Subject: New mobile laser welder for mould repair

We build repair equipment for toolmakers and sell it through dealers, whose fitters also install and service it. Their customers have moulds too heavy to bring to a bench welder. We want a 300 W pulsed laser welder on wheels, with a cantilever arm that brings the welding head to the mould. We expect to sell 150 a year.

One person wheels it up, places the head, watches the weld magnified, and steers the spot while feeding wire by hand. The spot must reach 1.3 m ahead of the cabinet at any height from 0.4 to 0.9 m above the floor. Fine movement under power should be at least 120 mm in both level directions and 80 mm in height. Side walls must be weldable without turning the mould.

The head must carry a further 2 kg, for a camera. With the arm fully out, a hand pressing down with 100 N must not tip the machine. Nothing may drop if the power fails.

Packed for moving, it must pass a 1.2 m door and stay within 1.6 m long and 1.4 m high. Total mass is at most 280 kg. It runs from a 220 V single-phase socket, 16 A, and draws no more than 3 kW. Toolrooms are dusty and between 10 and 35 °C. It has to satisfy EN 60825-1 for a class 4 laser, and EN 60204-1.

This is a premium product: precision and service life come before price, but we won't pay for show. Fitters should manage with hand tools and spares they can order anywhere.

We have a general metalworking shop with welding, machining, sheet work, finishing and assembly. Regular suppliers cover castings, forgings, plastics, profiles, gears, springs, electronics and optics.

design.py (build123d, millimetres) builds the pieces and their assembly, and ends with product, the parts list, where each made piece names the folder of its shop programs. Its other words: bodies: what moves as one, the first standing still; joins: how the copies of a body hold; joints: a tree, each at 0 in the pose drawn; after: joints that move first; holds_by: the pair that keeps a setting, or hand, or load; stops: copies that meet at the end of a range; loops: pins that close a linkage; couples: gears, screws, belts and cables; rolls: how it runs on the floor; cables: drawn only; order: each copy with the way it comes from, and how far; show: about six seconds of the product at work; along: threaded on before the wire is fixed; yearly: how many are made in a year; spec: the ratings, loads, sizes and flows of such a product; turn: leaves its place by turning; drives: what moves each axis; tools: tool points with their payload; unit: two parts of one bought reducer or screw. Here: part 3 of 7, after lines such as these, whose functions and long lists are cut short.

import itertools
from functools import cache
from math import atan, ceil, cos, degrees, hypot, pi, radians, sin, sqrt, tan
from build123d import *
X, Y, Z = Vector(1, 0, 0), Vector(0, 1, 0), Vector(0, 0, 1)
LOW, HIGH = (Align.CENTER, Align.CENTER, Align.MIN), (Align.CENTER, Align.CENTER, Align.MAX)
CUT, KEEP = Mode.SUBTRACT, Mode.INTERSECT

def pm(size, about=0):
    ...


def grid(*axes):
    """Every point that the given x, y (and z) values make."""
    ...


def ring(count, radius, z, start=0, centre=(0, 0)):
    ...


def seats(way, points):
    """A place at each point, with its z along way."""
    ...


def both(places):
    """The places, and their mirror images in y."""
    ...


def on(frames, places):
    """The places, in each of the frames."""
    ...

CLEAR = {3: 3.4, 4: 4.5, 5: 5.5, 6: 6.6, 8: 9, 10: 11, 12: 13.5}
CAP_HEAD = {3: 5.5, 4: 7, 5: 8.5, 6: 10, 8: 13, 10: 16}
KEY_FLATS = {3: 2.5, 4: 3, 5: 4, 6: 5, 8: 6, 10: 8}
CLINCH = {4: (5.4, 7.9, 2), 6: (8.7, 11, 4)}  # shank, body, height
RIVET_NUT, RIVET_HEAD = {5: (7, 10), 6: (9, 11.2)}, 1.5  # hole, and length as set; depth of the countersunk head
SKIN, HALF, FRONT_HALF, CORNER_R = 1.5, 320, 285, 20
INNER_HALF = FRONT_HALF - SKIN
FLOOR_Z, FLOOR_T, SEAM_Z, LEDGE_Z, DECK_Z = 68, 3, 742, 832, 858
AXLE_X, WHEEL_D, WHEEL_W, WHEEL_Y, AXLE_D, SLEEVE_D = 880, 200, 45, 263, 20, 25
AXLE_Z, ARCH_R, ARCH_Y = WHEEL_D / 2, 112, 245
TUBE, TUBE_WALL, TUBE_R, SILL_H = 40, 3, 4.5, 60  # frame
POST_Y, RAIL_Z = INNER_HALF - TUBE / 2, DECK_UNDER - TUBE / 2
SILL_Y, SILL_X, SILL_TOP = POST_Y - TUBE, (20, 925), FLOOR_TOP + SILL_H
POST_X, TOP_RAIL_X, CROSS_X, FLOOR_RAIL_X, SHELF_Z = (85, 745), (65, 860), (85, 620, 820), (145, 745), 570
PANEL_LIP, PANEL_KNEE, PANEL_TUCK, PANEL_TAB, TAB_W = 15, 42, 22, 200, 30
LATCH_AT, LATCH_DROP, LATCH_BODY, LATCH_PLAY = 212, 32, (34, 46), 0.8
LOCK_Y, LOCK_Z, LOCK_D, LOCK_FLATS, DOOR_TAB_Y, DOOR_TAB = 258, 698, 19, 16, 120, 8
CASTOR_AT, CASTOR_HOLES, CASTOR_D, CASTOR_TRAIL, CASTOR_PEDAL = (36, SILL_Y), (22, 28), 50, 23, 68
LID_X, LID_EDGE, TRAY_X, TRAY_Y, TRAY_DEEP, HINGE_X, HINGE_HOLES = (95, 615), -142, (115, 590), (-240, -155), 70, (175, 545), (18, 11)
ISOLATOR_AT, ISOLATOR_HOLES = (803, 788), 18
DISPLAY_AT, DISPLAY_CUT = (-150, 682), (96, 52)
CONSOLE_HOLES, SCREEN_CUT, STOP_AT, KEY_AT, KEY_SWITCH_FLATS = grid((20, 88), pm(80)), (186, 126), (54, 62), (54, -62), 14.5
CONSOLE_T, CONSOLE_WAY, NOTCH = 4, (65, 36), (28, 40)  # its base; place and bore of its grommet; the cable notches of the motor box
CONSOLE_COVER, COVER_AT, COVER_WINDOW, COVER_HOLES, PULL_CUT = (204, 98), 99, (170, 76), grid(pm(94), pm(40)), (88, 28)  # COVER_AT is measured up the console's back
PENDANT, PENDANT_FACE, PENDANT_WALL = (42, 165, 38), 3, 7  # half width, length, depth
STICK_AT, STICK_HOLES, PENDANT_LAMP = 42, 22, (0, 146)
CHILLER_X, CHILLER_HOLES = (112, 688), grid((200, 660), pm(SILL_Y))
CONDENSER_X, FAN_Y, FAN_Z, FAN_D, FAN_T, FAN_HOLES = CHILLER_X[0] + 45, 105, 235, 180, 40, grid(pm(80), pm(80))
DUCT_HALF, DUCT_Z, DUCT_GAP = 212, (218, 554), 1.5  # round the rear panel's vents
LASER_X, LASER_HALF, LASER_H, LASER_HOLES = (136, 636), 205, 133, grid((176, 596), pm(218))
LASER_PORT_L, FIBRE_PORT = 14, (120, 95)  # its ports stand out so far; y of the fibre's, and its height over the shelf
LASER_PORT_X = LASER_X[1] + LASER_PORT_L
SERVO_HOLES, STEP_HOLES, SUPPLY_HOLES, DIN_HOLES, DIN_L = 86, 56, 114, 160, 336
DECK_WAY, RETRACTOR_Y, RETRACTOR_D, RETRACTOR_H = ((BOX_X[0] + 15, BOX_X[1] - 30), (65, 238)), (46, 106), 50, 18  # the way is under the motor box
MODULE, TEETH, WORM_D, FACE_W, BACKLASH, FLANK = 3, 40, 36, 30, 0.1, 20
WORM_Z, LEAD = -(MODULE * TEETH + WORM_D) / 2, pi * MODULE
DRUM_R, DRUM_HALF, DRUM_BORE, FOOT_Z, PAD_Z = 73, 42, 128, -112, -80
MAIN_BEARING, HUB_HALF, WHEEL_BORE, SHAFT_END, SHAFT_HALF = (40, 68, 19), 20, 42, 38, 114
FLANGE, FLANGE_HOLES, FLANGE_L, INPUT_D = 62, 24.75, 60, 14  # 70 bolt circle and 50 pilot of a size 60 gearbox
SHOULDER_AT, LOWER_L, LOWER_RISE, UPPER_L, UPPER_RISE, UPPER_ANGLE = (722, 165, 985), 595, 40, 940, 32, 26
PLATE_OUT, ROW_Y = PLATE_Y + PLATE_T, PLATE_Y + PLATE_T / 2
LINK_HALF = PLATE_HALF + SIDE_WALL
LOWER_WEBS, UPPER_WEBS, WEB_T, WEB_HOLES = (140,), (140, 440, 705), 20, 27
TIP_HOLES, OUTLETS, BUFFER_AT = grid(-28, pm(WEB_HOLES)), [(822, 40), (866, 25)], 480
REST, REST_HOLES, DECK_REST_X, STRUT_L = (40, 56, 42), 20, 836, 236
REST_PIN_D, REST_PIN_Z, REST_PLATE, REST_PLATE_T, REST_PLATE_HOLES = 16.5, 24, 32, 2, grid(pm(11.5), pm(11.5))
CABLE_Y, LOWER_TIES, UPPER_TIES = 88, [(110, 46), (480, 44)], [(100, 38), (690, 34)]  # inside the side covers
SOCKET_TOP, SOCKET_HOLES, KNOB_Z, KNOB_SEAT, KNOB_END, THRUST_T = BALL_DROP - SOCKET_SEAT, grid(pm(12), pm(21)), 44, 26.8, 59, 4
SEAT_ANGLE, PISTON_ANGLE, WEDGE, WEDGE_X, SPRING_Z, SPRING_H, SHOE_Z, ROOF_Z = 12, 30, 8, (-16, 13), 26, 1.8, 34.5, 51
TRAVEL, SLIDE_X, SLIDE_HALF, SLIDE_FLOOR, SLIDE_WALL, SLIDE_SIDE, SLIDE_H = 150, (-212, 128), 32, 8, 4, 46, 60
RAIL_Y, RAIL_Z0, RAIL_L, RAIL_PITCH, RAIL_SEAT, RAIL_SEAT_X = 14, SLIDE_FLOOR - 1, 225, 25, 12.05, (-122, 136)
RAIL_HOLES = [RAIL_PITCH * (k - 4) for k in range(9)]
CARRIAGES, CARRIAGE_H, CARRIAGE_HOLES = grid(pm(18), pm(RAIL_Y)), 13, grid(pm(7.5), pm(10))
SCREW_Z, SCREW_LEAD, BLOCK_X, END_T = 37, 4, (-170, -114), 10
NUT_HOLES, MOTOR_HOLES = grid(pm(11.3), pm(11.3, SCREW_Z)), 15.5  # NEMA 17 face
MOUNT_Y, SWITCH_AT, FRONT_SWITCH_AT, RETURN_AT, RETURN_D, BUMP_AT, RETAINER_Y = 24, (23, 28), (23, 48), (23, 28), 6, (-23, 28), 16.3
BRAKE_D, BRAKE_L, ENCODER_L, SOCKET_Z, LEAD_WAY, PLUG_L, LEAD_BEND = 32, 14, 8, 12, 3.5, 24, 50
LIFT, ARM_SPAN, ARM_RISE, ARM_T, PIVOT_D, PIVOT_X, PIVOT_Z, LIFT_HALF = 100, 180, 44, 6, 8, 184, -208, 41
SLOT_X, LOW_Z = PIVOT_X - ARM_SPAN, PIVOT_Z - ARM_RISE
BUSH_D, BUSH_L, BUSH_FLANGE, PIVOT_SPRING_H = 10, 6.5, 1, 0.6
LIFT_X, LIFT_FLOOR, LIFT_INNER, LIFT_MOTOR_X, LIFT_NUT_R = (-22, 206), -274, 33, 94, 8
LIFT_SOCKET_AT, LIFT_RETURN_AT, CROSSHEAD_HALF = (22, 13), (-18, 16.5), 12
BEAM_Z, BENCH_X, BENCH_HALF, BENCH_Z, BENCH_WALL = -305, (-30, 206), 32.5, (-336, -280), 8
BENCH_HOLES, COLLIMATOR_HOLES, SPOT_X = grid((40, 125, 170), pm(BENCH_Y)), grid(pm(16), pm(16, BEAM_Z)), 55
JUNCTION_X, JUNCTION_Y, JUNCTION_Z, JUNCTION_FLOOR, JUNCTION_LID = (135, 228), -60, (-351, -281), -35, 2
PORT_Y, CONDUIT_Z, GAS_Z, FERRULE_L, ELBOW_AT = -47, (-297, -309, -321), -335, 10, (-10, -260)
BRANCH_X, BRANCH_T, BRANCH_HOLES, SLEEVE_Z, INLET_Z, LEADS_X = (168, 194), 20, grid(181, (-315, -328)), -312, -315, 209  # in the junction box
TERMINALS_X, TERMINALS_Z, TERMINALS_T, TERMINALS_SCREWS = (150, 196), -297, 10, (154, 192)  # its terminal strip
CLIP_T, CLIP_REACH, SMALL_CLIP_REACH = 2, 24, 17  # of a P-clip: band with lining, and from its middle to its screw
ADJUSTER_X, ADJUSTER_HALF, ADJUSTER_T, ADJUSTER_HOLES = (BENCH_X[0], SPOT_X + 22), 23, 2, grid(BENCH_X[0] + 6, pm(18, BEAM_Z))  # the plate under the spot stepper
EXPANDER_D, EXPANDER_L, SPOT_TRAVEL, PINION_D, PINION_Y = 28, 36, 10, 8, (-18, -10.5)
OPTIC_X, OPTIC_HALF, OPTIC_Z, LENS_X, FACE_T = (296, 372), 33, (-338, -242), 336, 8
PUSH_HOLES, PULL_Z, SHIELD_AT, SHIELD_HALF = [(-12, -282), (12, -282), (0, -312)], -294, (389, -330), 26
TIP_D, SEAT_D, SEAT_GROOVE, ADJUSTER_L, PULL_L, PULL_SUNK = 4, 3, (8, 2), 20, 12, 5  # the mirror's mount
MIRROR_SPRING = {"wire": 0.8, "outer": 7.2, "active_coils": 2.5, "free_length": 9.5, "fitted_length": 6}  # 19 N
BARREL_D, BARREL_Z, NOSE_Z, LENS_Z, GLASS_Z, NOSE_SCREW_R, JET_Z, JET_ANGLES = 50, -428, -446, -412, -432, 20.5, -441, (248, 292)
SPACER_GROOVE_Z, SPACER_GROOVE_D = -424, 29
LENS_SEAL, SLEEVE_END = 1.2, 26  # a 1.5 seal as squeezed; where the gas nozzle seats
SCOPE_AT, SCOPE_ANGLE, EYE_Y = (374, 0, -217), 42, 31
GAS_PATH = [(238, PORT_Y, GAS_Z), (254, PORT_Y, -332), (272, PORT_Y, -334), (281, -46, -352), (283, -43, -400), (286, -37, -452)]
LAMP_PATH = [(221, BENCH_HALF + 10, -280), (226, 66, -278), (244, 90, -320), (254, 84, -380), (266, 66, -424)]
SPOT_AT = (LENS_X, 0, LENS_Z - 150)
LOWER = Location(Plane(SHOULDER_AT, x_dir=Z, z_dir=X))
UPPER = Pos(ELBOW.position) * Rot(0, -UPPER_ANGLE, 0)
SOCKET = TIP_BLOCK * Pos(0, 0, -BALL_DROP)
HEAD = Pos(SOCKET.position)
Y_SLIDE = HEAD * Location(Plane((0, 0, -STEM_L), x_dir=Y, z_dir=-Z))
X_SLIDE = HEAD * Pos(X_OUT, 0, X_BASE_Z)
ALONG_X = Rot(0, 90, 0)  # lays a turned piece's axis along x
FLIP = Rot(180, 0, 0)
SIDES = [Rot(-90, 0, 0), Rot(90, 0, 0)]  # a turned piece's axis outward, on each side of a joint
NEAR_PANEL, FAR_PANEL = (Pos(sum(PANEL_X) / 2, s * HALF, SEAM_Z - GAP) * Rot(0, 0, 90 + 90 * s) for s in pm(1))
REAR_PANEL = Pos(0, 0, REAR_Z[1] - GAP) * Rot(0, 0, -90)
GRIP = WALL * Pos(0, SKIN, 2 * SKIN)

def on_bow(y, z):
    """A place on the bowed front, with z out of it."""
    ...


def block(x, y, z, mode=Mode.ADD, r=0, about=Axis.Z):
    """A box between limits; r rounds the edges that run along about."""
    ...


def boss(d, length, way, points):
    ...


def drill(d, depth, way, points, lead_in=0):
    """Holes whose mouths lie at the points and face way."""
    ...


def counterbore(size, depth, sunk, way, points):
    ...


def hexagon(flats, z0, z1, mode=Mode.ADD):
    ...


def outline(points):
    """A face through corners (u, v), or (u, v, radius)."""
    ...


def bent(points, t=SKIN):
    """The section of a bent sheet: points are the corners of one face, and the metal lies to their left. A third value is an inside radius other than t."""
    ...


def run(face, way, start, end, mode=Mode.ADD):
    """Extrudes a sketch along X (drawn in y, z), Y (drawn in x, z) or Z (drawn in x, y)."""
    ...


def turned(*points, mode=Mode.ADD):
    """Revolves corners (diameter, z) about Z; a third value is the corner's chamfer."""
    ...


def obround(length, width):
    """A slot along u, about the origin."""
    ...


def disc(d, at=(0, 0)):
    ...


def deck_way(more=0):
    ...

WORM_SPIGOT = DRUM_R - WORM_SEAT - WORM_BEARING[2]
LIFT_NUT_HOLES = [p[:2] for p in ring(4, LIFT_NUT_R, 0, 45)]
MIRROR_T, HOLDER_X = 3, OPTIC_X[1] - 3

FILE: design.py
def make_mirror_holder():
    """A spring draws it against three ball-ended screws, which stand in a hole, in a groove and on the flat; the microscope looks down through it."""
    slant, top, low = LENS_X + BEAM_Z + MIRROR_T * sqrt(2), BEAM_Z + 29, BEAM_Z - 19
    with BuildPart() as holder:
        run(outline([(LENS_X - 17, slant - LENS_X + 17), (slant - low, low), (HOLDER_X, low), (HOLDER_X, top), (LENS_X - 17, top)]), Y, -18, 18)
        drill(24, 48, Z, [(LENS_X, 0, top)])
        drill(4, 13, X, [(HOLDER_X, 0, PULL_Z)])
        drill(SEAT_D, 3, X, [(HOLDER_X, *PUSH_HOLES[0])])
        run(Pos(PUSH_HOLES[1]) * obround(SEAT_GROOVE[0], SEAT_D), X, HOLDER_X - SEAT_GROOVE[1], HOLDER_X, CUT)
    return holder.part


def make_mirror_spring():
    outer = MIRROR_SPRING["outer"]
    with BuildPart() as spring:
        add(washer(outer - 2 * MIRROR_SPRING["wire"], outer, MIRROR_SPRING["fitted_length"]))
    return spring.part


def make_glare_shield():
    x, z = SHIELD_AT
    out = SHIELD_HALF + SKIN
    with BuildPart() as shield:
        run(bent([(x - 7, -out), (x + 11, -out), (x + 11, out), (x - 7, out)]), Z, NOSE_Z + 4, z + 7)
        for s in pm(1):
            block((x - 7, x + 11), (s * (SHIELD_HALF - 3), s * out), (NOSE_Z, z - 8), CUT)
        block((x + 11 - SKIN, x + 11), pm(out + 2), (NOSE_Z + 4, z - 11), r=2, about=Axis.X)
        drill(CLEAR[4], 2 * out, Y, [(x, out, z)])
    return shield.part


def make_lens_barrel():
    """An M33 x 1.5 thread holds it in the optical body."""
    top = OPTIC_Z[0]
    with BuildPart() as barrel:
        turned((30.1, BARREL_Z, 0.5), (BARREL_D, BARREL_Z, 0.5), (BARREL_D, top, 1), (30.8, top), (30.8, top + 2.4), (33, top + 3.5), (33, top + 12, 1), (26, top + 12), (26, LENS_Z), (30.1, LENS_Z))
        drill(3, 9, -Z, ring(3, NOSE_SCREW_R, BARREL_Z, 90))
        for s in pm(1):
            drill(3, 11, X * s, [(s * BARREL_D / 2, 0, SPACER_GROOVE_Z)])
    return barrel.part


def make_lens_spacer():
    """Two set screws stand in its groove, so it keeps the lens in while nose and cover glass are off."""
    low, top = pm(1.6, SPACER_GROOVE_Z)
    with BuildPart() as spacer:
        turned((25, GLASS_Z + LENS_SEAL), (30, GLASS_Z + LENS_SEAL, 0.3), (30, low), (SPACER_GROOVE_D, low), (SPACER_GROOVE_D, top), (30, top), (30, LENS_Z - 8, 0.3), (25, LENS_Z - 8))
    return spacer.part


JETS = [Location(Plane((30 * cos(radians(a)), 30 * sin(radians(a)), JET_Z), x_dir=Z, z_dir=(cos(radians(a)), sin(radians(a)), 0))) for a in JET_ANGLES]


def make_lens_nose():
    """Holds the 27.9 x 4.1 cover glass; two jets of argon keep spatter off it."""
    with BuildPart() as nose:
        turned((24, NOSE_Z), (60, NOSE_Z, 2), (60, BARREL_Z, 1), (30.1, BARREL_Z, 0.5), (30.1, GLASS_Z - 1), (28, GLASS_Z - 1), (28, GLASS_Z - 4.1), (24, GLASS_Z - 4.1))
        counterbore(3, BARREL_Z - NOSE_Z, 4, -Z, ring(3, NOSE_SCREW_R, NOSE_Z, 90))
        for at in JETS:
            drill(5, 9, Plane(at).z_dir, [at.position])
            drill(2.4, 19, Plane(at).z_dir, [at.position])
    return nose.part


def make_gas_nozzle():
    """Along z from its M8 x 1 shank."""
    with BuildPart() as nozzle:
        turned((4.2, -13), (8, -13, 0.8), (8, -2.8), (6.4, -2), (6.4, 0), (12, 0, 0.5), (12, 16), (7, 33), (4.2, 33))
    return nozzle.part


# ======== Standard parts; threads, knurls, teeth and rolling elements are left plain


@cache
def cap_screw(d, length):
    with BuildPart() as screw:
        turned((0, -length), (d, -length, 0.12 * d), (d, 0), (CAP_HEAD[d], 0), (CAP_HEAD[d], d, 0.1 * d), (0, d))
        hexagon(KEY_FLATS[d], 0.45 * d, d, CUT)
    return screw.part


@cache
def button_screw(d, length, flange=0):
    with BuildPart() as screw:
        turned((0, -length), (d, -length, 0.12 * d), (d, 0), (flange or 1.9 * d, 0), (flange or 1.9 * d, 0.1 * d), (1.6 * d, 0.28 * d), (0.9 * d, 0.55 * d), (0, 0.55 * d))
        hexagon(0.62 * d, 0.2 * d, d, CUT)
    return screw.part


@cache
def sunk_screw(d, length):
    with BuildPart() as screw:
        turned((0, -length), (d, -length, 0.1 * d), (d, -0.62 * d), (2.24 * d, 0), (0, 0))
        hexagon(0.62 * d, -0.4 * d, 0, CUT)
    return screw.part


@cache
def set_screw(d, length):
    with BuildPart() as screw:
        turned((0, -length), (d, -length, 0.12 * d), (d, 0), (0, 0))
        hexagon(d / 2, -d / 2, 0, CUT)
    return screw.part


@cache
def tapping_screw():
    with BuildPart() as screw:
        turned((0, -9.5), (0.6, -9.5), (2.9, -7.2), (2.9, 0), (5.5, 0), (5.5, 1.4), (3.6, 2.4), (0, 2.4))
        block(pm(1.4), pm(0.3), (1, 2.4), CUT)
    return screw.part


@cache
def thumb_screw(d, length, head, high):
    with BuildPart() as screw:
        turned((0, -length), (d, -length, 0.12 * d), (d, 0), (2 * d, 0), (2 * d, high / 2), (head, high / 2), (head, high, 0.8), (0, high))
    return screw.part


@cache
def pivot_screw(shoulder, thread):
    """The shoulder runs down from z = 0, and the M5 thread follows it."""
    with BuildPart() as screw:
        turned((0, -shoulder - thread), (5, -shoulder - thread, 0.5), (5, -shoulder), (PIVOT_D - 0.03, -shoulder), (PIVOT_D - 0.03, 0), (12, 0), (12, 3, 0.5), (0, 3))
        hexagon(3, 1, 3, CUT)
    return screw.part


@cache
def make_pivot_bush():
    """Pressed into an arm, or rolling in a slot; its flange lies from z = 0 up, and takes the side thrust."""
    with BuildPart() as bush:
        turned((PIVOT_D, BUSH_FLANGE - BUSH_L), (BUSH_D + 0.02, BUSH_FLANGE - BUSH_L, 0.3), (BUSH_D + 0.02, 0), (15, 0), (15, BUSH_FLANGE), (PIVOT_D, BUSH_FLANGE))
    return bush.part


@cache
def make_pivot_spring():
    """DIN 2093 C 16, 0.9 high when free: its 140 N leave the arm no end float."""
    with BuildPart() as spring:
        turned((16, 0), (16, 0.4), (8.2, PIVOT_SPRING_H), (8.2, PIVOT_SPRING_H - 0.4))
    return spring.part


@cache
def nut(d, flats, high):
    with BuildPart() as part:
        hexagon(flats, 0, high)
        drill(d, high, Z, [(0, 0, high)])
    return part.part


@cache
def lock_nut(d, flats, high, collar):
    with BuildPart() as part:
        add(nut(d, flats, high))
        turned((d, high), (0.94 * flats, high), (0.8 * flats, collar), (d, collar))
    return part.part


@cache
def rivet_nut(d):
    """As set, with its neck folded behind the tube's wall."""
    (hole, length), fold = RIVET_NUT[d], -TUBE_WALL - 1.2
    with BuildPart() as part:
        turned((d, -length), (hole, -length, 0.4), (hole, fold), (1.35 * hole, fold), (1.35 * hole, -TUBE_WALL), (hole, -TUBE_WALL), (hole, -RIVET_HEAD),
               (hole + 2 * RIVET_HEAD, 0), (d + 0.8, 0), (d + 0.8, fold), (d, fold))
    return part.part


@cache
def washer(bore, outer, thick):
    with BuildPart() as part:
        turned((bore, 0), (outer, 0), (outer, thick), (bore, thick))
    return part.part


@cache
def dowel(d, length):
    with BuildPart() as pin:
        turned((0, 0), (d, 0, 0.1 * d), (d, length, 0.1 * d), (0, length))
    return pin.part


def make_disc_spring():
    """DIN 2093 A 31.5, 2.45 high when free and pressed flat here; it keeps a drag on the ball while the knob is eased."""
    with BuildPart() as spring:
        with BuildSketch(Plane.XZ):
            Polygon((31.5 / 2, 0), (31.5 / 2, 1.75), (16.3 / 2, SPRING_H), (16.3 / 2, SPRING_H - 1.75), align=None)
            fillet(vertices(), 0.21)
        revolve(axis=Axis.Z)
    return spring.part


def make_circlip():
    """DIN 471, 40 x 1.75, as it sits in its groove."""
    with BuildPart() as clip:
        run(disc(44.5, (0, 0.9)), Z, 0, 1.75)
        block(pm(7.8), (-23.5, -12), (0, 1.75), r=1)
        drill(37.5, 1.75, -Z, [(0, 0, 0)])
        drill(2.5, 1.75, -Z, grid(pm(5.3), -21.2, 0))
        block(pm(2.8), (-30, 0), (0, 1.75), CUT)
    return clip.part


@cache
def clinch_nut(d):
    shank, body, high = CLINCH[d]
    with BuildPart() as part:
        turned((d, -0.9), (shank, -0.9), (shank, 0), (body, 0), (body, high), (d, high))
    return part.part


@cache
def key(width, high, length):
    """DIN 6885 A, standing on x = 0 and lying along z."""
    with BuildPart() as part:
        run(Rot(0, 0, 90) * obround(length, width), X, 0, high)
    return part.part


@cache
def ball_ring(size, outer):
    bore, outside, width = size
    step = 0.32 * (outside - bore)
    lip, land = bore + step + 0.6, outside - step
    with BuildPart() as part:
        if outer:  # its seals lie below the faces
            turned((lip, 0.4), (land, 0.4), (land, 0), (outside, 0), (outside, width), (land, width), (land, width - 0.4), (lip, width - 0.4))
        else:
            add(washer(bore, bore + step, width))
    return part.part


@cache
def taper_cup(size):
    """Its back lies on z = 0."""
    bore, outside, width = size
    rise = outside - bore
    with BuildPart() as cup:
        turned((outside - 0.42 * rise, 0), (outside, 0, 1), (outside, 0.76 * width, 0.3), (outside - 0.14 * rise, 0.76 * width))
    return cup.part


@cache
def taper_cone(size):
    """The inner ring with its rollers; its back lies on z = width."""
    bore, outside, width = size
    rise = outside - bore
    with BuildPart() as cone:
        turned((bore, 0.5, 0.3), (bore + 0.25 * rise, 0.5), (bore + 0.25 * rise, 0.1 * width), (outside - 0.385 * rise, 0.1 * width), (outside - 0.142 * rise, 0.76 * width),
               (outside - 0.3 * rise, 0.88 * width), (bore + 0.42 * rise, 0.88 * width), (bore + 0.42 * rise, width), (bore, width, 1))
    return cone.part


@cache
def lip_seal(bore, outside):
    """Its open side faces -z."""
    with BuildPart() as seal:
        turned((outside, 0), (outside, 7, 0.5), (bore + 2, 7), (bore, 2.4), (bore, 1.6), (bore + 4, 1), (bore + 5, 5), (outside - 4, 5), (outside - 4, 0))
    return seal.part


@cache
def barrel_switch(d, length):
    """Inductive; it senses at z = 0."""
    with BuildPart() as switch:
        turned((0, 0), (d, 0, 0.3), (d, length - 2), (d - 1.5, length - 2), (d - 1.5, length), (0, length))
    return switch.part


@cache
def panel_part(d, behind, *front):
    """A fitting whose threaded neck goes through a panel at z = 0; front is its outline (diameter, z) before the panel."""
    with BuildPart() as part:
        turned((0, -behind), (d, -behind, 0.5), (d, 0), *front, (0, front[-1][1]))
    return part.part


def flats(across, behind):
    for s in pm(1):
        block(pm(across), (s * across / 2, s * across), (-behind, 0), CUT)


@cache
def gland(d, bore):
    with BuildPart() as part:
        add(panel_part(d, 8, (d + 3, 0), (d + 3, 7), (d + 5, 7), (d + 5, 19), (d, 25)))
        hexagon(d + 4, 0, 3.5)
        drill(bore, 33, Z, [(0, 0, 25)])
    return part.part


@cache
def make_lifting_eye():
    with BuildPart() as eye:
        turned((0, -18), (12, -18, 1), (12, 0), (30, 0), (28, 6), (18, 11), (0, 11))
        with Locations(Pos(0, 0, 30) * Rot(0, 90, 0)):
            Torus(20, 5)
    return eye.part


@cache
def make_buffer(high):
    return panel_part(6, 12, (22, 0), (22, high - 3), (16, high))


@cache
def grommet(bore, t=SKIN):
    with BuildPart() as part:
        turned((bore, -3), (bore + 7, -3, 1), (bore + 7, 0), (bore + 4, 0), (bore + 4, t), (bore + 7, t), (bore + 7, t + 3, 1), (bore, t + 3))
    return part.part


@cache
def cable_bush(hole, bore, length=END_T):
    with BuildPart() as bush:
        turned((bore, -length), (hole + 0.04, -length, 0.4), (hole + 0.04, 0), (1.2 * hole, 0), (1.2 * hole, 1.2), (bore, 1.2, 0.5))
    return bush.part


@cache
def make_edge_guard():
    """A rubber channel on the edge of a notch in the motor box, whose wall lies from x = -SKIN to 0."""
    half, top = NOTCH[0] / 2, NOTCH[1]
    arch = lambda more: outline([(-half - more, 1), (half + more, 1), (half + more, top + more, half - 1 + more), (-half - more, top + more, half - 1 + more)])
    with BuildPart() as guard:
        for start in (-SKIN - 1.1, -0.1):
            run(arch(4), X, start, start + 1.2)
        run(arch(0), X, -SKIN, 0)
        run(arch(-1.2), X, -3 * SKIN, 3 * SKIN, CUT)
    return guard.part


def make_deck_guard():
    """The same channel round the deck's cable way; the deck lies from z = -SKIN to 0."""
    with BuildPart() as guard:
        for start in (-SKIN - 1.1, -0.1):
            run(deck_way(4), Z, start, start + 1.2)
        run(deck_way(), Z, -SKIN, 0)
        run(deck_way(-1.2), Z, -3 * SKIN, 3 * SKIN, CUT)
    return guard.part


@cache
def make_retractor():
    with BuildPart() as reel:
        turned((CLEAR[5], 0), (RETRACTOR_D, 0, 2), (RETRACTOR_D, RETRACTOR_H, 2), (CLEAR[5], RETRACTOR_H))
    return reel.part


@cache
def make_cable_tie():
    """A loose loop that lets the bundle slide, on a mount that is screwed into the link's plate."""
    middle = CABLE_Y - PLATE_OUT
    with BuildPart() as tie:
        turned((0, -8), (4, -8, 0.5), (4, 0), (16, 0), (16, 1.5), (0, 1.5))
        block(pm(5), pm(5), (0, middle - 13))
        run(disc(30, (0, middle)), X, -2.4, 2.4)
        drill(27, 12, X, [(6, 0, middle)])
    return tie.part


def make_earth_lug():
    with BuildPart() as lug:
        add(washer(4.3, 9, 0.8))
        block(pm(2.5), (3.5, 12), (0, 0.8))
        boss(5.6, 8, Y, [(0, 11, 2.8)])
    return lug.part


@cache
def make_earth_tab():
    """Spot welded, and masked for coating; its lead pushes on."""
    with BuildPart() as tab:
        run(bent([(-12, 0), (0, 0), (0, 11)], 0.8), Y, -3.15, 3.15)
    return tab.part


def make_transport_strut():
    """A turnbuckle with a cross pin at each end; it props the folded arm between the two rests."""
    with BuildPart() as strut:
        turned((0, -STRUT_L / 2), (10, -STRUT_L / 2), (10, STRUT_L / 2), (0, STRUT_L / 2))
        turned((0, -45), (16, -45, 2), (16, 45, 2), (0, 45))
        boss(16, 52, Y, grid(0, -44, pm(STRUT_L / 2)))
    return strut.part


# ======== Bought units: cart


@cache
def make_wheel_centre():
    """Outward along z from its inner face, with its two bearings."""
    rim, w = WHEEL_D - 34, WHEEL_W
    with BuildPart() as centre:
        turned((AXLE_D, 0), (48, 0), (52, 14), (rim - 12, 14), (rim - 10, 2), (rim, 2), (rim, w - 2), (rim - 10, w - 2), (rim - 12, w - 14), (56, w - 14), (52, w), (32, w), (32, w - 6.3), (AXLE_D, w - 6.3))
        with Locations(Rot(0, 0, 25)):
            with PolarLocations(rim / 4 + 10, 4):
                with Locations((0, 0, w / 2)):
                    Box(rim / 2 - 29, 4, w - 12)
    return centre.part


@cache
def make_tyre():
    with BuildPart() as tyre:
        with BuildSketch(Plane.XZ):
            add(outline([(WHEEL_D / 2 - 17, 0), (WHEEL_D / 2, 0, 12), (WHEEL_D / 2, WHEEL_W, 12), (WHEEL_D / 2 - 17, WHEEL_W)]))
        revolve(axis=Axis.Z)
    return tyre.part


@cache
def make_castor_plate():
    with BuildPart() as plate:
        block(pm(CASTOR_HOLES[0] + 7), pm(CASTOR_HOLES[1] + 7), (-2, 0), r=6)
        turned((0, -11), (20, -11), (20, -9), (12, -9), (12, -6), (38, -6), (40, -2), (0, -2))
        drill(CLEAR[6], 2, Z, grid(*map(pm, CASTOR_HOLES), 0))
    return plate.part


CASTOR_AXLE = (-CASTOR_TRAIL, 0, CASTOR_D / 2 - FLOOR_Z)


@cache
def make_castor_fork():
    x, _, z = CASTOR_AXLE
    with BuildPart() as fork:
        turned((12.1, -8.95), (48, -8.95), (48, -6.05), (12.1, -6.05))
        for y in (-21.5, 18.5):
            run(outline([(-13, -8), (13, -8), (x + 6, z - 9, 6), (x - 12, z - 4, 6)]), Y, y, y + 3)
        boss(8, 48, Y, [(x, -24, z)])
        block((-CASTOR_PEDAL, -15), pm(12.5), (-12, -8.5))  # the brake's pedal: once the cart is pushed to its work, it stands 32 out behind the cabinet
    return fork.part


@cache
def make_castor_wheel():
    with BuildPart() as wheel:
        turned((8.1, -18.3), (18, -18.3), (18, -16), (CASTOR_D, -16, 3), (CASTOR_D, 16, 3), (18, 16), (18, 18.3), (8.1, 18.3))
    return wheel.part


def make_flush_pull():
    """Its rim lies on the sheet at z = 0, and four barbs catch behind."""
    length, width = PULL_CUT
    with BuildPart() as pull:
        run(obround(length + 6, width + 6), Z, 0, 1.5)
        run(obround(length, width), Z, -14, 0)
        run(obround(length - 3, width - 3), Z, -12.5, 1.5, CUT)
        for x, s in grid(pm(20), pm(1)):
            run(outline([(s * width / 2, -SKIN), (s * (width / 2 + 0.6), -SKIN), (s * width / 2, -8)]), X, x - 5, x + 5)
    return pull.part


@cache
def make_latch():
    """Flush slam latch, in a panel's frame about its own middle."""
    w, h = LATCH_BODY[0] / 2, LATCH_BODY[1] / 2
    with BuildPart() as latch:
        block(pm(w + 3), (-2, 0), pm(h + 4), r=4, about=Axis.Y)
        block(pm(w), (0, 14), pm(h - 4))
        block(pm(w), (0, 4), pm(h))
        block(pm(w - 3), (-2, 9), (3 - h, 3 - h + 11), CUT)
        block(pm(w - 2), (-2, -1), (3 - h, h - 2), CUT)
        block(pm(w - 4), (-2, -1), (16 - h, h - 4))
        for s in pm(1):
            run(outline([(s * w, SKIN), (s * (w + 0.7), SKIN), (s * w, 8)]), Z, -8, 8)
    return latch.part


@cache
def make_latch_bolt():
    back = PANEL_LIP + LATCH_PLAY + SKIN
    with BuildPart() as bolt:
        run(outline([(14, -10), (back + 5, -10), (back + 5, LATCH_DROP - 12), (back, LATCH_DROP - 7), (back, 15), (14, 15)]), X, -8, 8)
    return bolt.part


@cache
def make_cam_lock():
    with BuildPart() as lock:
        add(panel_part(LOCK_D, 13, (23, 0), (23, 1.5), (18, 3.5)))
        block(pm(4), pm(0.8), (0, 3.5), CUT)
        flats(LOCK_FLATS, 13)
        block(pm(4), pm(4), (-15, -13))
        drill(4, 9, -Z, [(0, 0, -15)])
    return lock.part


@cache
def make_lock_cam():
    reach = SEAM_Z + 12 - LOCK_Z
    with BuildPart() as cam:
        run(bent([(-10, -15), (17, -15), (29, -SKIN - 2.1), (reach, -SKIN - 2.1)], 2), Y, -8, 8)
        block(pm(4.05), pm(4.05), (-15, -13), CUT)
    return cam.part


LID_AXIS_Z = SKIN + 5


@cache
def hinge_leaf(moving):
    """About the lid's edge on the deck; the fixed leaf has the outer knuckles and the pin."""
    u, v = HINGE_HOLES
    with BuildPart() as leaf:
        if moving:
            block(pm(27), (-v - 24, -5.5), (SKIN, SKIN + 4), r=2)
            block(pm(11.8), (-8, 0), (SKIN + 1, SKIN + 4))
            boss(9.6, 23.6, X, [(-11.8, 0, LID_AXIS_Z)])
            drill(4.1, 23.6, X, [(11.8, 0, LID_AXIS_Z)])
            drill(CLEAR[4], 4, Z, grid(pm(u), -v - 16, SKIN + 4))
        else:
            block(pm(27), (5.5, v + 8), (0, 4), r=2)
            for x in (-27, 12):
                block((x, x + 15), (0, 6), (0, 4))
                boss(9.6, 15, X, [(x, 0, LID_AXIS_Z)])
            boss(4, 54, X, [(-27, 0, LID_AXIS_Z)])
            drill(CLEAR[4], 4, Z, grid(pm(u), v, 4))
    return leaf.part


def bezel_unit(cut, rim, proud, deep):
    """A unit that snaps into a rectangular cut-out."""
    w, h = cut[0] / 2, cut[1] / 2
    with BuildPart() as unit:
        block(pm(w + rim), pm(h + rim), (0, proud), r=rim)
        block(pm(w), pm(h), (-deep, 0))
        for s in pm(1):
            run(outline([(s * w, -SKIN), (s * (w + 0.7), -SKIN), (s * w, -10)]), Y, -10, 10)
    return unit.part


def make_touchscreen():
    with BuildPart() as screen:
        add(bezel_unit(SCREEN_CUT, 8, 5, 28))
        block(pm(77), pm(44), (4, 5), CUT)
    return screen.part


def make_screen_glass():
    with BuildPart() as glass:
        block(pm(77), pm(44), (4, 4.8))
    return glass.part


def make_chiller_display():
    with BuildPart() as display:
        add(bezel_unit(DISPLAY_CUT, 4, 4, 50))
        block((-42, 14), pm(18), (3.4, 4), CUT)
        boss(10, 1, Z, grid((25, 40), pm(10), 4))
    return display.part


@cache
def make_emission_lamp():
    return panel_part(16, 16, (19, 0), (19, 1.5), (14, 1.5), (14, 6, 2))


def make_key_switch():
    with BuildPart() as switch:
        add(panel_part(16, 32, (20, 0), (20, 6), (14, 8)))
        flats(KEY_SWITCH_FLATS, 32)
        block(pm(4), pm(1), (8, 16))
        block(pm(10), pm(2), (14, 32), r=6, about=Axis.Y)
    return switch.part


def make_isolator_plate():
    with BuildPart() as plate:
        block(pm(33), pm(33), (0, 4), r=6)
        boss(44, 14, Z, [(0, 0, 0)])
        drill(CLEAR[4], 14, Z, grid(pm(ISOLATOR_HOLES), pm(ISOLATOR_HOLES), 14))
        drill(8.5, 10, Z, grid(pm(ISOLATOR_HOLES), pm(ISOLATOR_HOLES), 14))
        drill(6.2, 14, Z, [(0, 0, 14)])
    return plate.part


def make_isolator_knob():
    with BuildPart() as knob:
        turned((0, 14), (58, 14), (58, 22, 2), (0, 22))
        run(outline([(-27, -4, 3), (27, -7, 5), (27, 7, 5), (-27, 4, 3)]), Z, 22, 38)
        drill(6, 10, -Z, [(0, 0, 14)])
    return knob.part


def make_isolator():
    with BuildPart() as body:
        block(pm(24), pm(24), (-SKIN - 62, -SKIN), r=3)
        boss(6.04, 24 + SKIN, Z, [(0, 0, -SKIN)])
        drill(4, 12, Z, grid(pm(ISOLATOR_HOLES), pm(ISOLATOR_HOLES), -SKIN))
    return body.part


def make_joystick():
    """Three axes: it leans two ways and twists, and has two firing buttons on top."""
    with BuildPart() as stick:
        block(pm(27), pm(27), (0, 3), r=4)
        turned((0, -30), (40, -30), (40, 3), (46, 3), (46, 9, 2), (38, 9), (38, 16, 2), (29, 16), (29, 23, 2), (20, 23), (20, 32), (30, 36), (37, 42), (37, 72), (31, 80), (0, 80))
        for x in pm(6):
            block(pm(4, x), pm(9), (80, 81.5), r=3)
        drill(CLEAR[3], 3, Z, grid(pm(STICK_HOLES), pm(STICK_HOLES), 3))
    return stick.part


# ======== Bought units inside the cabinet

CHILLER_T = 3
TANK_X, TANK_Y, PUMP_AT, FILTER_AT, COMPRESSOR_AT = (460, 680), (-190, 20), (505, 110), (640, 150), (330, 90)


def make_chiller_base():
    with BuildPart() as base:
        block(CHILLER_X, pm(SILL_Y + 14), (0, CHILLER_T), r=8)
        drill(CLEAR[6], CHILLER_T, Z, [(*p, CHILLER_T) for p in CHILLER_HOLES])
    return base.part


def make_condenser():
    x = CONDENSER_X
    with BuildPart() as coil:
        block((x, x + 34), pm(205), (CHILLER_T, 365))
        for z in range(25, 360, 25):
            block((x + 30, x + 34), pm(195), (z, z + 12), CUT)
    return coil.part


@cache
def make_fan():
    """Blows along z."""
    with BuildPart() as fan:
        block(pm(95), pm(95), (0, FAN_T), r=12)
        drill(FAN_D, FAN_T - 4, Z, [(0, 0, FAN_T)])
        drill(4, 12, Z, [(*p, FAN_T) for p in FAN_HOLES])
        for start in range(0, 360, 90):
            with Locations(Rot(0, 0, start)):
                add(Solid.make_cylinder(FAN_D / 2, 4, angle=80), mode=CUT)
        boss(70, 34, Z, [(0, 0, 0)])
        with Locations((0, 0, 20)):
            with PolarLocations(58, 5):
                Box(56, 44, 2, rotation=(30, 0, 0))
    return fan.part


def make_compressor():
    with BuildPart() as can:
        turned((0, 0), (150, 0), (150, 14), (120, 14), (120, 220), (100, 245), (50, 258), (0, 258))
        boss(50, 150, Z, [(0, -82, 70)])
    return can.part


def make_tank():
    """It holds the evaporator coil, a heater, and the level and temperature sensors."""
    with BuildPart() as tank:
        block(TANK_X, TANK_Y, (CHILLER_T, 300), r=25)
        block((TANK_X[0] + 4, TANK_X[1] - 4), (TANK_Y[0] + 4, TANK_Y[1] - 4), (CHILLER_T + 4, 296), CUT, 21)
        boss(70, 25, Z, [(sum(TANK_X) / 2, TANK_Y[0] + 60, 300)])
        drill(60, 29, Z, [(sum(TANK_X) / 2, TANK_Y[0] + 60, 320)])
    return tank.part


def make_pump():
    with BuildPart() as pump:
        block(pm(60), pm(40), (0, 20))
        boss(100, 130, X, [(-80, 0, 62)])
        boss(80, 35, X, [(50, 0, 62)])
        boss(18, 60, Z, [(68, 0, 62)])
    return pump.part


def make_water_filter():
    """With the flow and pressure switches in its head."""
    with BuildPart() as can:
        turned((0, 0), (60, 0), (72, 20), (72, 200), (84, 200), (84, 240, 4), (18, 240), (18, 258), (0, 258))
    return can.part


def make_laser_source():
    with BuildPart() as laser:
        block(LASER_X, pm(LASER_HALF), (0, LASER_H), r=4)
        block((LASER_X[0] + 20, LASER_X[1] - 20), pm(LASER_HALF + 24), (0, 3))
        drill(CLEAR[6], 3, Z, [(*p, 3) for p in LASER_HOLES])
        boss(26, LASER_PORT_L, X, [(LASER_X[1], *FIBRE_PORT)])  # fibre outlet
        boss(18, LASER_PORT_L, X, grid(LASER_X[1], (10, 50), 60))  # water
        block((LASER_X[1], LASER_PORT_X), (-170, -90), (50, 90), r=3, about=Axis.X)  # mains and control sockets
    return laser.part


@cache
def wall_unit(width, length, deep, holes):
    """A drive or supply that stands on a flange with two screws; its terminals face out."""
    with BuildPart() as unit:
        block(pm(width / 2), pm(holes + 6), (0, 2))
        block(pm(width / 2), pm(length / 2), (0, deep - 10), r=2)
        for v in pm(length / 4):
            block(pm(6), pm(length / 5, v), (deep - 10, deep))
        for z in range(10, deep - 20, 10):
            block((width / 2 - 5, width / 2), pm(length / 2), (z, z + 5), CUT)
        drill(CLEAR[4], 2, Z, grid(0, pm(holes), 2))
    return unit.part


def make_din_rail():
    """EN 60715, 35 x 7.5."""
    with BuildPart() as rail:
        run(outline([(-17.5, 7.5), (-17.5, 6.5), (-13.5, 6.5), (-13.5, 0), (13.5, 0), (13.5, 6.5), (17.5, 6.5), (17.5, 7.5), (12.5, 7.5), (12.5, 1), (-12.5, 1), (-12.5, 7.5)]), X, -DIN_L / 2, DIN_L / 2)
        drill(CLEAR[4], 1, Z, grid(pm(DIN_HOLES), 0, 1))
    return rail.part


@cache
def din_unit(width, length, deep):
    with BuildPart() as unit:
        block(pm(width / 2), pm(length / 2), (3, deep - 18))
        block(pm(width / 2), pm(22), (deep - 18, deep))
        run(outline([(-17.6, 7.5), (-17.6, 6.45), (-17, 6.45), (-17.6, 3), (17.6, 3), (17, 6.45), (17.6, 6.45), (17.6, 7.5)]), X, -width / 2, width / 2, CUT)
    return unit.part


def make_argon_valve():
    """Its bulkhead neck stands out through the rear wall along z; the flow regulator is in its body."""
    with BuildPart() as valve:
        turned((5, -SKIN), (12, -SKIN), (12, 10), (8, 10), (8, 24), (5, 24))
        block(pm(14), pm(14), (-SKIN - 34, -SKIN))
        boss(26, 36, Y, [(0, 14, -SKIN - 18)])
    return valve.part


# ======== Bought units: drives


def tooth_gap():
    """A gap of the worm wheel, about +x: the worm's thread sweeps it out as the two roll, so it is hollow round the worm."""
    pitch_r, worm_r, slope, rise = MODULE * TEETH / 2, WORM_D / 2, tan(radians(FLANK)), LEAD / (2 * pi)

    def flank(z, side):
        """From the root outward, in the plane z; depth is measured in from the pitch circle."""
        def rolled(depth, in_contact):
            reach = worm_r + depth
            radius = hypot(reach, z)
            thread = side * (LEAD / 4 + BACKLASH / 2 - (radius - worm_r) * slope) + rise * atan(z / reach)
            along = depth / (side * slope * reach / radius + rise * z / radius**2) if in_contact else 0
            return Vector(pitch_r - depth, along, z).rotate(Axis.Z, degrees((thread - along) / pitch_r))

        root, tip = (sqrt((worm_r + k * MODULE) ** 2 - z**2) - worm_r for k in (1.25, 1.2))
        return [rolled(root, False), *(rolled(tip - (tip + 1.5 * MODULE) * k / 5, True) for k in range(6))]

    def section(z):
        left, right = flank(z, 1), flank(z, -1)
        return Wire([*Wire.make_polygon([right[1], right[0], left[0], left[1]], close=False).edges(), Edge.make_spline(left[1:]),
                     Edge.make_line(left[-1], right[-1]), Edge.make_spline(right[:0:-1])])

    return Solid.make_loft([section((FACE_W / 2 + 0.2) * k / 5) for k in range(-5, 6)])


@cache
def make_worm_wheel():
    """A stock wheel, ordered bored and keywayed. Its throated teeth bear on the worm along lines."""
    gap = tooth_gap()
    with BuildPart() as wheel:
        half = [(MODULE * (TEETH + 2), FACE_W / 2), (60, FACE_W / 2), (60, HUB_HALF, 4), (WHEEL_BORE, HUB_HALF, 0.5)]
        turned(*[(d, -z, *c) for d, z, *c in half[::-1]], *half)
        with PolarLocations(0, TEETH, 180 / TEETH):
            add(gap, mode=CUT)
        block((0, WHEEL_BORE / 2 + 3.3), pm(6), pm(HUB_HALF), CUT)
    return wheel.part


def servo_section(start, end, side=60):
    """A length of the size 60 frame, behind the gearbox's face; its corners are relieved for the screws."""
    with BuildPart() as body:
        block(pm(side / 2), pm(side / 2), (start, end))
        for x, y in grid(pm(FLANGE_HOLES + 4), pm(FLANGE_HOLES + 4)):
            block(pm(9.5, x), pm(9.5, y), (start, end), CUT, 5)
    return body.part


@cache
def make_gearbox():
    with BuildPart() as box:
        block(pm(FLANGE / 2), pm(FLANGE / 2), (0, 10), r=4)
        turned((0, -3.5), (49.98, -3.5, 0.5), (49.98, 0), (58, 0), (58, 72), (0, 72))
        add(servo_section(72, 100))
        drill(CLEAR[5], 10, Z, grid(pm(FLANGE_HOLES), pm(FLANGE_HOLES), 10))
        drill(INPUT_D + 0.05, 15, -Z, [(0, 0, -3.5)])
        drill(30.1, 20, Z, [(0, 0, 30)])
    return box.part


@cache
def make_gearbox_shaft():
    """With its 5 mm key and the planet carrier."""
    with BuildPart() as shaft:
        turned((0, -31), (INPUT_D - 0.01, -31, 0.5), (INPUT_D - 0.01, 10.05), (30, 10.05), (30, 29.95), (0, 29.95))
        run(Pos(0, -18) * Rot(0, 0, 90) * obround(20, 5), X, 4, INPUT_D / 2 + 2)
    return shaft.part

@cache
def make_servo_motor():
    with BuildPart() as motor:
        add(servo_section(100, 185))
        block((-40, -30), pm(10), (160, 180), r=2, about=Axis.X)  # keyed power socket
    return motor.part


@cache
def make_servo_brake():
    return servo_section(185, 220, 59)


@cache
def make_servo_encoder():
    with BuildPart() as cover:
        turned((0, 220), (56, 220), (56, 245, 3), (0, 245))
        block((-38, -24), pm(9), (224, 240), r=2, about=Axis.X)  # keyed signal socket
    return cover.part


@cache
def stepper(length, shaft):
    """NEMA 17: its face lies on z = 0 and its body below."""
    with BuildPart() as motor:
        run(outline([(s * u, s * v) for s in pm(1) for u, v in ((21, -16.5), (21, 16.5), (16.5, 21), (-16.5, 21))]), Z, -length, 0)
        boss(22, 2, Z, [(0, 0, 0)])
        drill(3, 5, Z, grid(pm(MOTOR_HOLES), pm(MOTOR_HOLES), 0))
        drill(shaft + 0.05, 32, Z, [(0, 0, 2)])
    return motor.part


@cache
def make_stepper_shaft():
    with BuildPart() as shaft:
        turned((0, -29.9), (5, -29.9), (5, 18, 0.3), (0, 18))
    return shaft.part


@cache
def make_stepper_brake():
    """Its springs close it without power: 0.14 N m, where the loaded head on an upright slide asks 0.09."""
    with BuildPart() as brake:
        turned((0, -40 - BRAKE_L), (BRAKE_D, -40 - BRAKE_L, 0.5), (BRAKE_D, -40), (0, -40))
    return brake.part


@cache
def stepper_encoder(seat, length):
    with BuildPart() as cover:
        turned((0, -seat - length), (30, -seat - length, 2), (30, -seat), (0, -seat))
    return cover.part


@cache
def make_axis_socket():
    """Keyed, with solder cups for the leads of motor, brake, encoder and limit switches."""
    with BuildPart() as socket:
        add(panel_part(12, 7, (14, 0), (14, 1.5)))
        drill(9, 7, Z, [(0, 0, 1.5)])
    return socket.part


@cache
def make_axis_plug():
    with BuildPart() as part:
        turned((0, -5.5), (8.96, -5.5, 0.4), (8.96, -4.5), (9.04, -4), (8.96, -3.5), (8.96, 1.5), (12, 1.5, 0.5), (12, PLUG_L - 8), (9, PLUG_L), (0, PLUG_L))
    return part.part


@cache
def make_coupling():
    """Clamp type, 5 to 8, from the motor's end."""
    with BuildPart() as coupling:
        turned((5, 0), (20, 0, 0.5), (20, 8), (17, 8), (17, 16), (20, 16), (20, 23, 0.5), (8, 23), (8, 13), (5, 13))
    return coupling.part


SCREW_L = SLIDE_X[1] - BLOCK_X[1]


@cache
def make_ball_screw():
    """From the shoulder that seats on the fixed bearings."""
    with BuildPart() as screw:
        turned((0, -36), (8, -36, 0.5), (8, -26), (10, -26, 0.5), (10, 0), (12, 0), (12, SCREW_L), (8, SCREW_L), (8, SCREW_L + 7, 0.5), (0, SCREW_L + 7))
    return screw.part


@cache
def make_ball_nut():
    """Its flange seats on z = 0."""
    with BuildPart() as part:
        turned((12, -30), (23.98, -30, 0.8), (23.98, 0), (40, 0), (40, 10), (12, 10))
        block(pm(15), pm(20), (-30, 10), KEEP)
        drill(CLEAR[4], 10, Z, [(z - SCREW_Z, y, 10) for y, z in NUT_HOLES])
    return part.part


def rail_section(play=0):
    side = [(6, 0), (6, 3.6), (5, 4.6), (5, 5.4), (6, 6.4), (6, 8 + play)]
    return outline([(y + play, z) for y, z in side] + [(-y - play, z) for y, z in side[::-1]])


@cache
def make_rail():
    with BuildPart() as rail:
        run(rail_section(), X, -RAIL_L / 2, RAIL_L / 2)
        drill(3.5, 8, Z, grid(RAIL_HOLES, 0, 8))
        drill(6, 4.5, Z, grid(RAIL_HOLES, 0, 8))
    return rail.part


@cache
def make_carriage():
    with BuildPart() as carriage:
        block(pm(10.9), pm(13.4), (3, CARRIAGE_H))
        block(pm(17.3), pm(13), (3, CARRIAGE_H - 0.5))
        run(rail_section(0.03), X, -18, 18, CUT)
        drill(3, 4, Z, [(*p, CARRIAGE_H) for p in CARRIAGE_HOLES])
    return carriage.part


LIFT_SCREW_L = LIFT_MOTOR_X - LIFT_X[0] - END_T
LIFT_SCREW_END = LIFT_SCREW_L + END_T + THRUST_T + 8


def make_lift_screw():
    """Tr8 x 2, which is the stepper's own shaft; its end is ordered turned down, with an M5 thread for the thrust bearing's nut."""
    with BuildPart() as screw:
        turned((0, -29.9), (8, -29.9), (8, LIFT_SCREW_L - 0.2), (5, LIFT_SCREW_L - 0.2), (5, LIFT_SCREW_END, 0.5), (0, LIFT_SCREW_END))
    return screw.part


def make_lift_nut():
    with BuildPart() as part:
        turned((8, -11.5), (10.2, -11.5), (10.2, 0), (22, 0), (22, 3.5), (8, 3.5))
        drill(CLEAR[3], 3.5, Z, [(*p, 3.5) for p in LIFT_NUT_HOLES])
    return part.part


# ======== Bought units: optics


def make_collimator():
    """QBH socket, collimating lens and spot expander; its flange seats on z = 0, and the beam leaves along +z."""
    middle = SPOT_X - BENCH_X[0]
    with BuildPart() as unit:
        turned((0, -16), (30, -16), (30, -6), (35.97, -6), (35.97, 150, 1), (24, 150), (24, 140), (0, 140))
        block(pm(21), pm(21), (-6, 0), r=4)
        drill(CLEAR[3], 6, Z, [(z - BEAM_Z, y, 0) for y, z in COLLIMATOR_HOLES])
        drill(EXPANDER_D + 0.06, EXPANDER_L + 2 * SPOT_TRAVEL, Z, [(0, 0, middle + EXPANDER_L / 2 + SPOT_TRAVEL)])
        drill(PINION_D + 1, 9, -Y, [(0, -18, middle)])
    return unit.part


def make_expander_cell():
    """It carries the zoom lens; the wall of the notch along its side is the rack."""
    with BuildPart() as cell:
        turned((16, -EXPANDER_L / 2), (EXPANDER_D, -EXPANDER_L / 2, 0.5), (EXPANDER_D, EXPANDER_L / 2, 0.5), (16, EXPANDER_L / 2))
        block((-EXPANDER_D, PINION_D / 2), (-EXPANDER_D, PINION_Y[1] + 0.5), pm(EXPANDER_L), CUT)
    return cell.part


def make_spot_adjuster():
    with BuildPart() as motor:
        add(panel_part(12, 8, (40, 0), (40, 11), (37, 13)))
        drill(4.06, 14, -Z, [(0, 0, -8)])
    return motor.part


def make_spot_pinion():
    outer, inner = (-BENCH_HALF - ADJUSTER_T - y for y in PINION_Y)
    with BuildPart() as pinion:
        turned((0, inner), (PINION_D, inner, 0.4), (PINION_D, outer), (4, outer), (4, 6), (0, 6))
    return pinion.part


def make_fibre_plug():
    """Water-cooled QBH plug."""
    with BuildPart() as plug:
        turned((0, -82), (16, -82), (22, -70), (22, -40), (28, -40), (28, -16), (0, -16))
        boss(7, 20, -X, grid(0, pm(6), -52))
    return plug.part


def make_dichroic_mirror():
    with BuildPart() as glass:
        block(pm(17), pm(22), (0, MIRROR_T))
    return glass.part


@cache
def make_mirror_knob():
    """M5 x 0.5, with a ball end."""
    with BuildPart() as screw:
        add(thumb_screw(5, ADJUSTER_L - TIP_D / 2, 13, 12))
        with Locations((0, 0, TIP_D / 2 - ADJUSTER_L)):
            Sphere(TIP_D / 2)
    return screw.part


def make_mirror_screw():
    """Its shoulder seats on the holder, and its head on the spring."""
    with BuildPart() as screw:
        turned((0, -PULL_L - 7), (4, -PULL_L - 7, 0.5), (4, -PULL_L), (4.97, -PULL_L), (4.97, 0), (9, 0), (9, 3, 0.4), (0, 3))
        hexagon(2.5, 1, 3, CUT)
    return screw.part


def make_focus_lens():
    with BuildPart() as lens:
        turned((0, -8), (30, -8), (30, 0), (25, 0), (18, 0.9), (9, 1.6), (0, 1.8))
    return lens.part


SCOPE = Location(Plane(SCOPE_AT, x_dir=Y, z_dir=(cos(radians(SCOPE_ANGLE)), 0, sin(radians(SCOPE_ANGLE)))))
EYES = [SCOPE * Pos(u, 0, 40) for u in pm(EYE_Y)]


def make_microscope():
    foot, rear = OPTIC_Z[1], OPTIC_X[0] + 1
    with BuildPart() as scope:
        run(outline([(rear, foot), (rear + 80, foot), (rear + 92, foot + 14), (rear + 62, foot + 46, 10), (rear, foot + 20, 8)]), Y, -32, 32)
        block((rear, rear + 100), pm(32), (foot, foot + 60), KEEP, 22)
        with Locations(Pos(LENS_X, 0, foot)):
            Cylinder(19.98, 14, align=HIGH)
        with BuildSketch(Plane(SCOPE)):
            with Locations((-EYE_Y + 6, 0), (EYE_Y - 6, 0)):
                Circle(28)
        extrude(amount=40)
        chamfer(scope.faces().sort_by(Axis(SCOPE_AT, Plane(SCOPE).z_dir))[-1].edges().filter_by(GeomType.CIRCLE), 2)
        drill(26, 4, -Z, [(LENS_X, 0, foot - 14)])
    return scope.part


@cache
def make_eyepiece():
    with BuildPart() as eyepiece:
        turned((0, 0), (33, 0), (33, 30), (30, 30), (30, 46), (33, 46), (33, 58), (30, 58), (30, 86, 1.5), (20, 86), (20, 82), (0, 82))
    return eyepiece.part


def tube_along(points, d, start):
    """A round bar through the points, which leaves the first along start."""
    path = Edge.make_spline([Vector(p) for p in points], [start, (Vector(SPOT_AT) - Vector(points[-1])).normalized()])
    return path, Solid.sweep(Face(Wire.make_circle(d / 2, Plane(points[0], z_dir=start))), Wire([path]))


def aimed(point):
    """A place at the point, with z toward the weld."""
    return Location(Plane(point, z_dir=Vector(SPOT_AT) - Vector(point)))


def make_gas_hose():
    """Ball-jointed links that stay as they are bent."""
    path, _ = tube_along(GAS_PATH, 9, X)
    links = round(path.length / 13)
    joints = [path.position_at(k / links) for k in range(links + 1)]
    with BuildPart() as hose:
        for a, b in zip(joints, joints[1:]):
            with Locations(Location(Plane(a, z_dir=b - a))):
                Cone(8.5, 5, (b - a).length, align=LOW)
        with Locations(*joints[:-1]):
            Sphere(7)
        with Locations(aimed(GAS_PATH[-1])):
            Cylinder(6, 6)
        boss(10, 18, X, [(JUNCTION_X[1] - 8, PORT_Y, GAS_Z)])
        boss(15, 7, X, [(JUNCTION_X[1], PORT_Y, GAS_Z)])
        boss(7, 7, X, [(JUNCTION_X[1] - 15, PORT_Y, GAS_Z)])
    return hose.part


def make_hose_sleeve():
    with BuildPart() as sleeve:
        turned((0, 3), (12, 3), (12, -1), (17, -1, 1), (17, SLEEVE_END, 2), (8, SLEEVE_END), (8, 10), (0, 10))
    return sleeve.part


BRANCH_Z = (*CONDUIT_Z[1:], GAS_Z)


def make_argon_branch():
    """One tube comes in at the rear; three leave at the front, in line with the ports of the two jets and the gas hose."""
    rear, front = BRANCH_X
    with BuildPart() as branch:
        block((rear + 7, front - 7), (JUNCTION_FLOOR - BRANCH_T, JUNCTION_FLOOR), (GAS_Z - 6, BRANCH_Z[0] + 6), r=3, about=Axis.X)
        boss(11, 7, -X, [(rear + 7, PORT_Y, INLET_Z)])
        boss(11, 7, X, grid(front - 7, PORT_Y, BRANCH_Z))
        drill(CLEAR[3], BRANCH_T, Y, [(x, JUNCTION_FLOOR, z) for x, z in BRANCH_HOLES])
    return branch.part


def make_head_terminals():
    with BuildPart() as strip:
        block(TERMINALS_X, (JUNCTION_FLOOR, JUNCTION_FLOOR - TERMINALS_T), pm(4.5, TERMINALS_Z), r=1, about=Axis.Y)
        drill(CLEAR[3], TERMINALS_T, Y, grid(TERMINALS_SCREWS, JUNCTION_FLOOR, TERMINALS_Z))
    return strip.part


@cache
def make_conduit_ferrule():
    with BuildPart() as ferrule:
        turned((6.4, -7), (10, -7, 0.5), (10, 0), (11.5, 0), (11.5, FERRULE_L, 0.5), (9.2, FERRULE_L), (9.2, 1), (6.4, 1))
    return ferrule.part


def make_conduit_elbow():
    """It swivels on its thread; its socket looks along -y."""
    with BuildPart() as elbow:
        turned((0, -7), (10, -7, 0.5), (10, 0), (13, 0), (13, 14, 1), (0, 14))
        boss(11.5, 14, -Y, [(0, 0, 7)])
        drill(6, 16, -Z, [(0, 0, -7)])
        drill(6, 14, -Y, [(0, -14, 7)])
        drill(9.2, 7, -Y, [(0, -14, 7)])
    return elbow.part


def p_clip(d, reach, screw):
    """About the sleeve's axis, along x; its screw draws the lining tight."""
    low = -d / 2 - CLIP_T
    with BuildPart() as clip:
        run(disc(-2 * low), X, -7.5, 7.5)
        block(pm(7.5), (-reach - 7, 0), (low, low + CLIP_T))
        drill(d, 15, X, [(7.5, 0, 0)])
        drill(CLEAR[screw], CLIP_T, -Z, [(0, -reach, low)])
    return clip.part


def make_gooseneck():
    x, y, z = LAMP_PATH[0]
    with BuildPart() as neck:
        add(tube_along(LAMP_PATH, 8, Y)[1])
        boss(12, y - BENCH_HALF, Y, [(x, BENCH_HALF, z)])
        boss(8, 8, -Y, [(x, BENCH_HALF, z)])
    return neck.part


def make_lamp_head():
    with BuildPart() as lamp:
        turned((0, 0), (14, 0), (14, 6), (26, 8), (40, 36), (44, 36), (44, 46), (34, 50), (30, 62), (24, 62), (24, 58), (0, 58))
    return lamp.part


@cache
def make_jet_elbow():
    """Its socket looks along +x."""
    with BuildPart() as elbow:
        turned((0, -5), (5, -5), (5, 0), (9, 0), (9, 13, 1), (0, 13))
        boss(9.5, 20, X, [(0, 0, 7)])
    return elbow.part


# ======== Places that several copies share

AXLES = [Pos(AXLE_X, s * (SILL_Y + TUBE / 2), AXLE_Z) * side for s, side in zip((1, -1), SIDES)]
WHEELS = on(AXLES, Pos(0, 0, WHEEL_Y - SILL_Y - TUBE / 2))
CASTORS = [Pos(CASTOR_AT[0], y, FLOOR_Z) * Rot(0, 0, 180) for y in pm(CASTOR_AT[1])]
PANELS = [NEAR_PANEL, FAR_PANEL, REAR_PANEL]
LATCHES = [Pos(x, 0, -LATCH_DROP) for x in pm(LATCH_AT)]
LOCKS = [on_bow(y, LOCK_Z) for y in pm(LOCK_Y)]
HINGES = [Pos(x, LID_EDGE, DECK_Z) for x in HINGE_X]
BOX = Pos(0, SHOULDER_AT[1], DECK_Z)
ISOLATOR = Pos(ISOLATOR_AT[0], -FRONT_HALF, ISOLATOR_AT[1]) * SIDES[1]
FACE = GRIP * Pos(0, 0, PENDANT[2] + PENDANT_FACE)
CHILLER = Pos(0, 0, SILL_TOP)
DUCT = Pos(SKIN + DUCT_GAP, 0, 0) * Rot(0, -90, 0)
COVERS = [SIDES[0] * Rot(0, 0, -45), SIDES[1] * Rot(0, 0, 180)]  # their trip pins mark the ends of the range
MOTOR_SIDE, FAR_SIDE = Pos(-DRUM_R, 0, WORM_Z) * Rot(0, -90, 0), Pos(DRUM_R, 0, WORM_Z) * ALONG_X
GEARBOX = MOTOR_SIDE * Pos(0, 0, FLANGE_L) * Rot(0, 0, 90)
WORM_ENDS = [Pos(0, 0, WORM_SPIGOT - DRUM_R), Pos(0, 0, DRUM_R - WORM_SPIGOT) * FLIP]
MAIN_SEATS = on(SIDES, Pos(0, 0, HUB_HALF + MAIN_BEARING[2]) * FLIP)
LOWER_LINE, UPPER_LINE = LOWER * Pos(0, 0, LOWER_RISE), UPPER * Pos(0, 0, UPPER_RISE)
BELLY = UPPER_LINE * Pos(0, 0, -LINK_HALF - SKIN)
LARGE_OUTLET, SMALL_OUTLET = (BELLY * Pos(x, 0, 0) * Rot(0, 0, 30) for x, _ in OUTLETS)
RETRACTORS = seats(-Z, grid(CROSS_X[0], RETRACTOR_Y, RAIL_Z - TUBE / 2))
ARM_REST = UPPER_LINE * Pos(UPPER_WEBS[-1], 0, -LINK_HALF - SKIN) * FLIP
REST_FACE = ARM_REST * Pos(0, REST[1] / 2, REST_PIN_Z) * SIDES[0]
DECK_REST = Pos(DECK_REST_X, SHOULDER_AT[1], DECK_Z)
SCREW = Pos(BLOCK_X[1], 0, SCREW_Z) * ALONG_X
STEPPER = Pos(BLOCK_X[0], 0, SCREW_Z) * ALONG_X
LIFT_MOTOR = HEAD * Pos(LIFT_MOTOR_X, 0, LOW_Z) * Rot(0, -90, 0)
BEAM = HEAD * Pos(0, 0, BEAM_Z) * ALONG_X
ADJUSTER = HEAD * Pos(SPOT_X, -BENCH_HALF - ADJUSTER_T, BEAM_Z) * SIDES[1]
KNOB = SOCKET * Pos(0, 0, KNOB_Z) * ALONG_X
AXIS_SOCKETS = on([Y_SLIDE, X_SLIDE], seats(-X, [(SLIDE_X[0] - END_T, 0, SOCKET_Z)])) + on(HEAD, seats(-X, [(LIFT_X[0], LIFT_SOCKET_AT[0], LOW_Z + LIFT_SOCKET_AT[1])]))
RETURNS = on([Y_SLIDE, X_SLIDE], seats(X, [(SLIDE_X[1] + END_T, *RETURN_AT)])) + on(HEAD, seats(-X, [(LIFT_X[0], LIFT_RETURN_AT[0], LOW_Z + LIFT_RETURN_AT[1])]))
THRUST = LIFT_MOTOR * Pos(0, 0, LIFT_SCREW_L + END_T)
# Each cover that comes off has an earth tab, and a second one on the welded shell beside it.
PANEL_EARTHS, DOOR_EARTH = on(PANELS, seats(Y, [(0, SKIN, -50)])), on_bow(-150, 440) * Pos(0, 0, -SKIN - 0.02) * FLIP
RAIL_EARTHS = both(seats(-Y, [(520, -INNER_HALF, SHELF_Z - TUBE / 2)]))
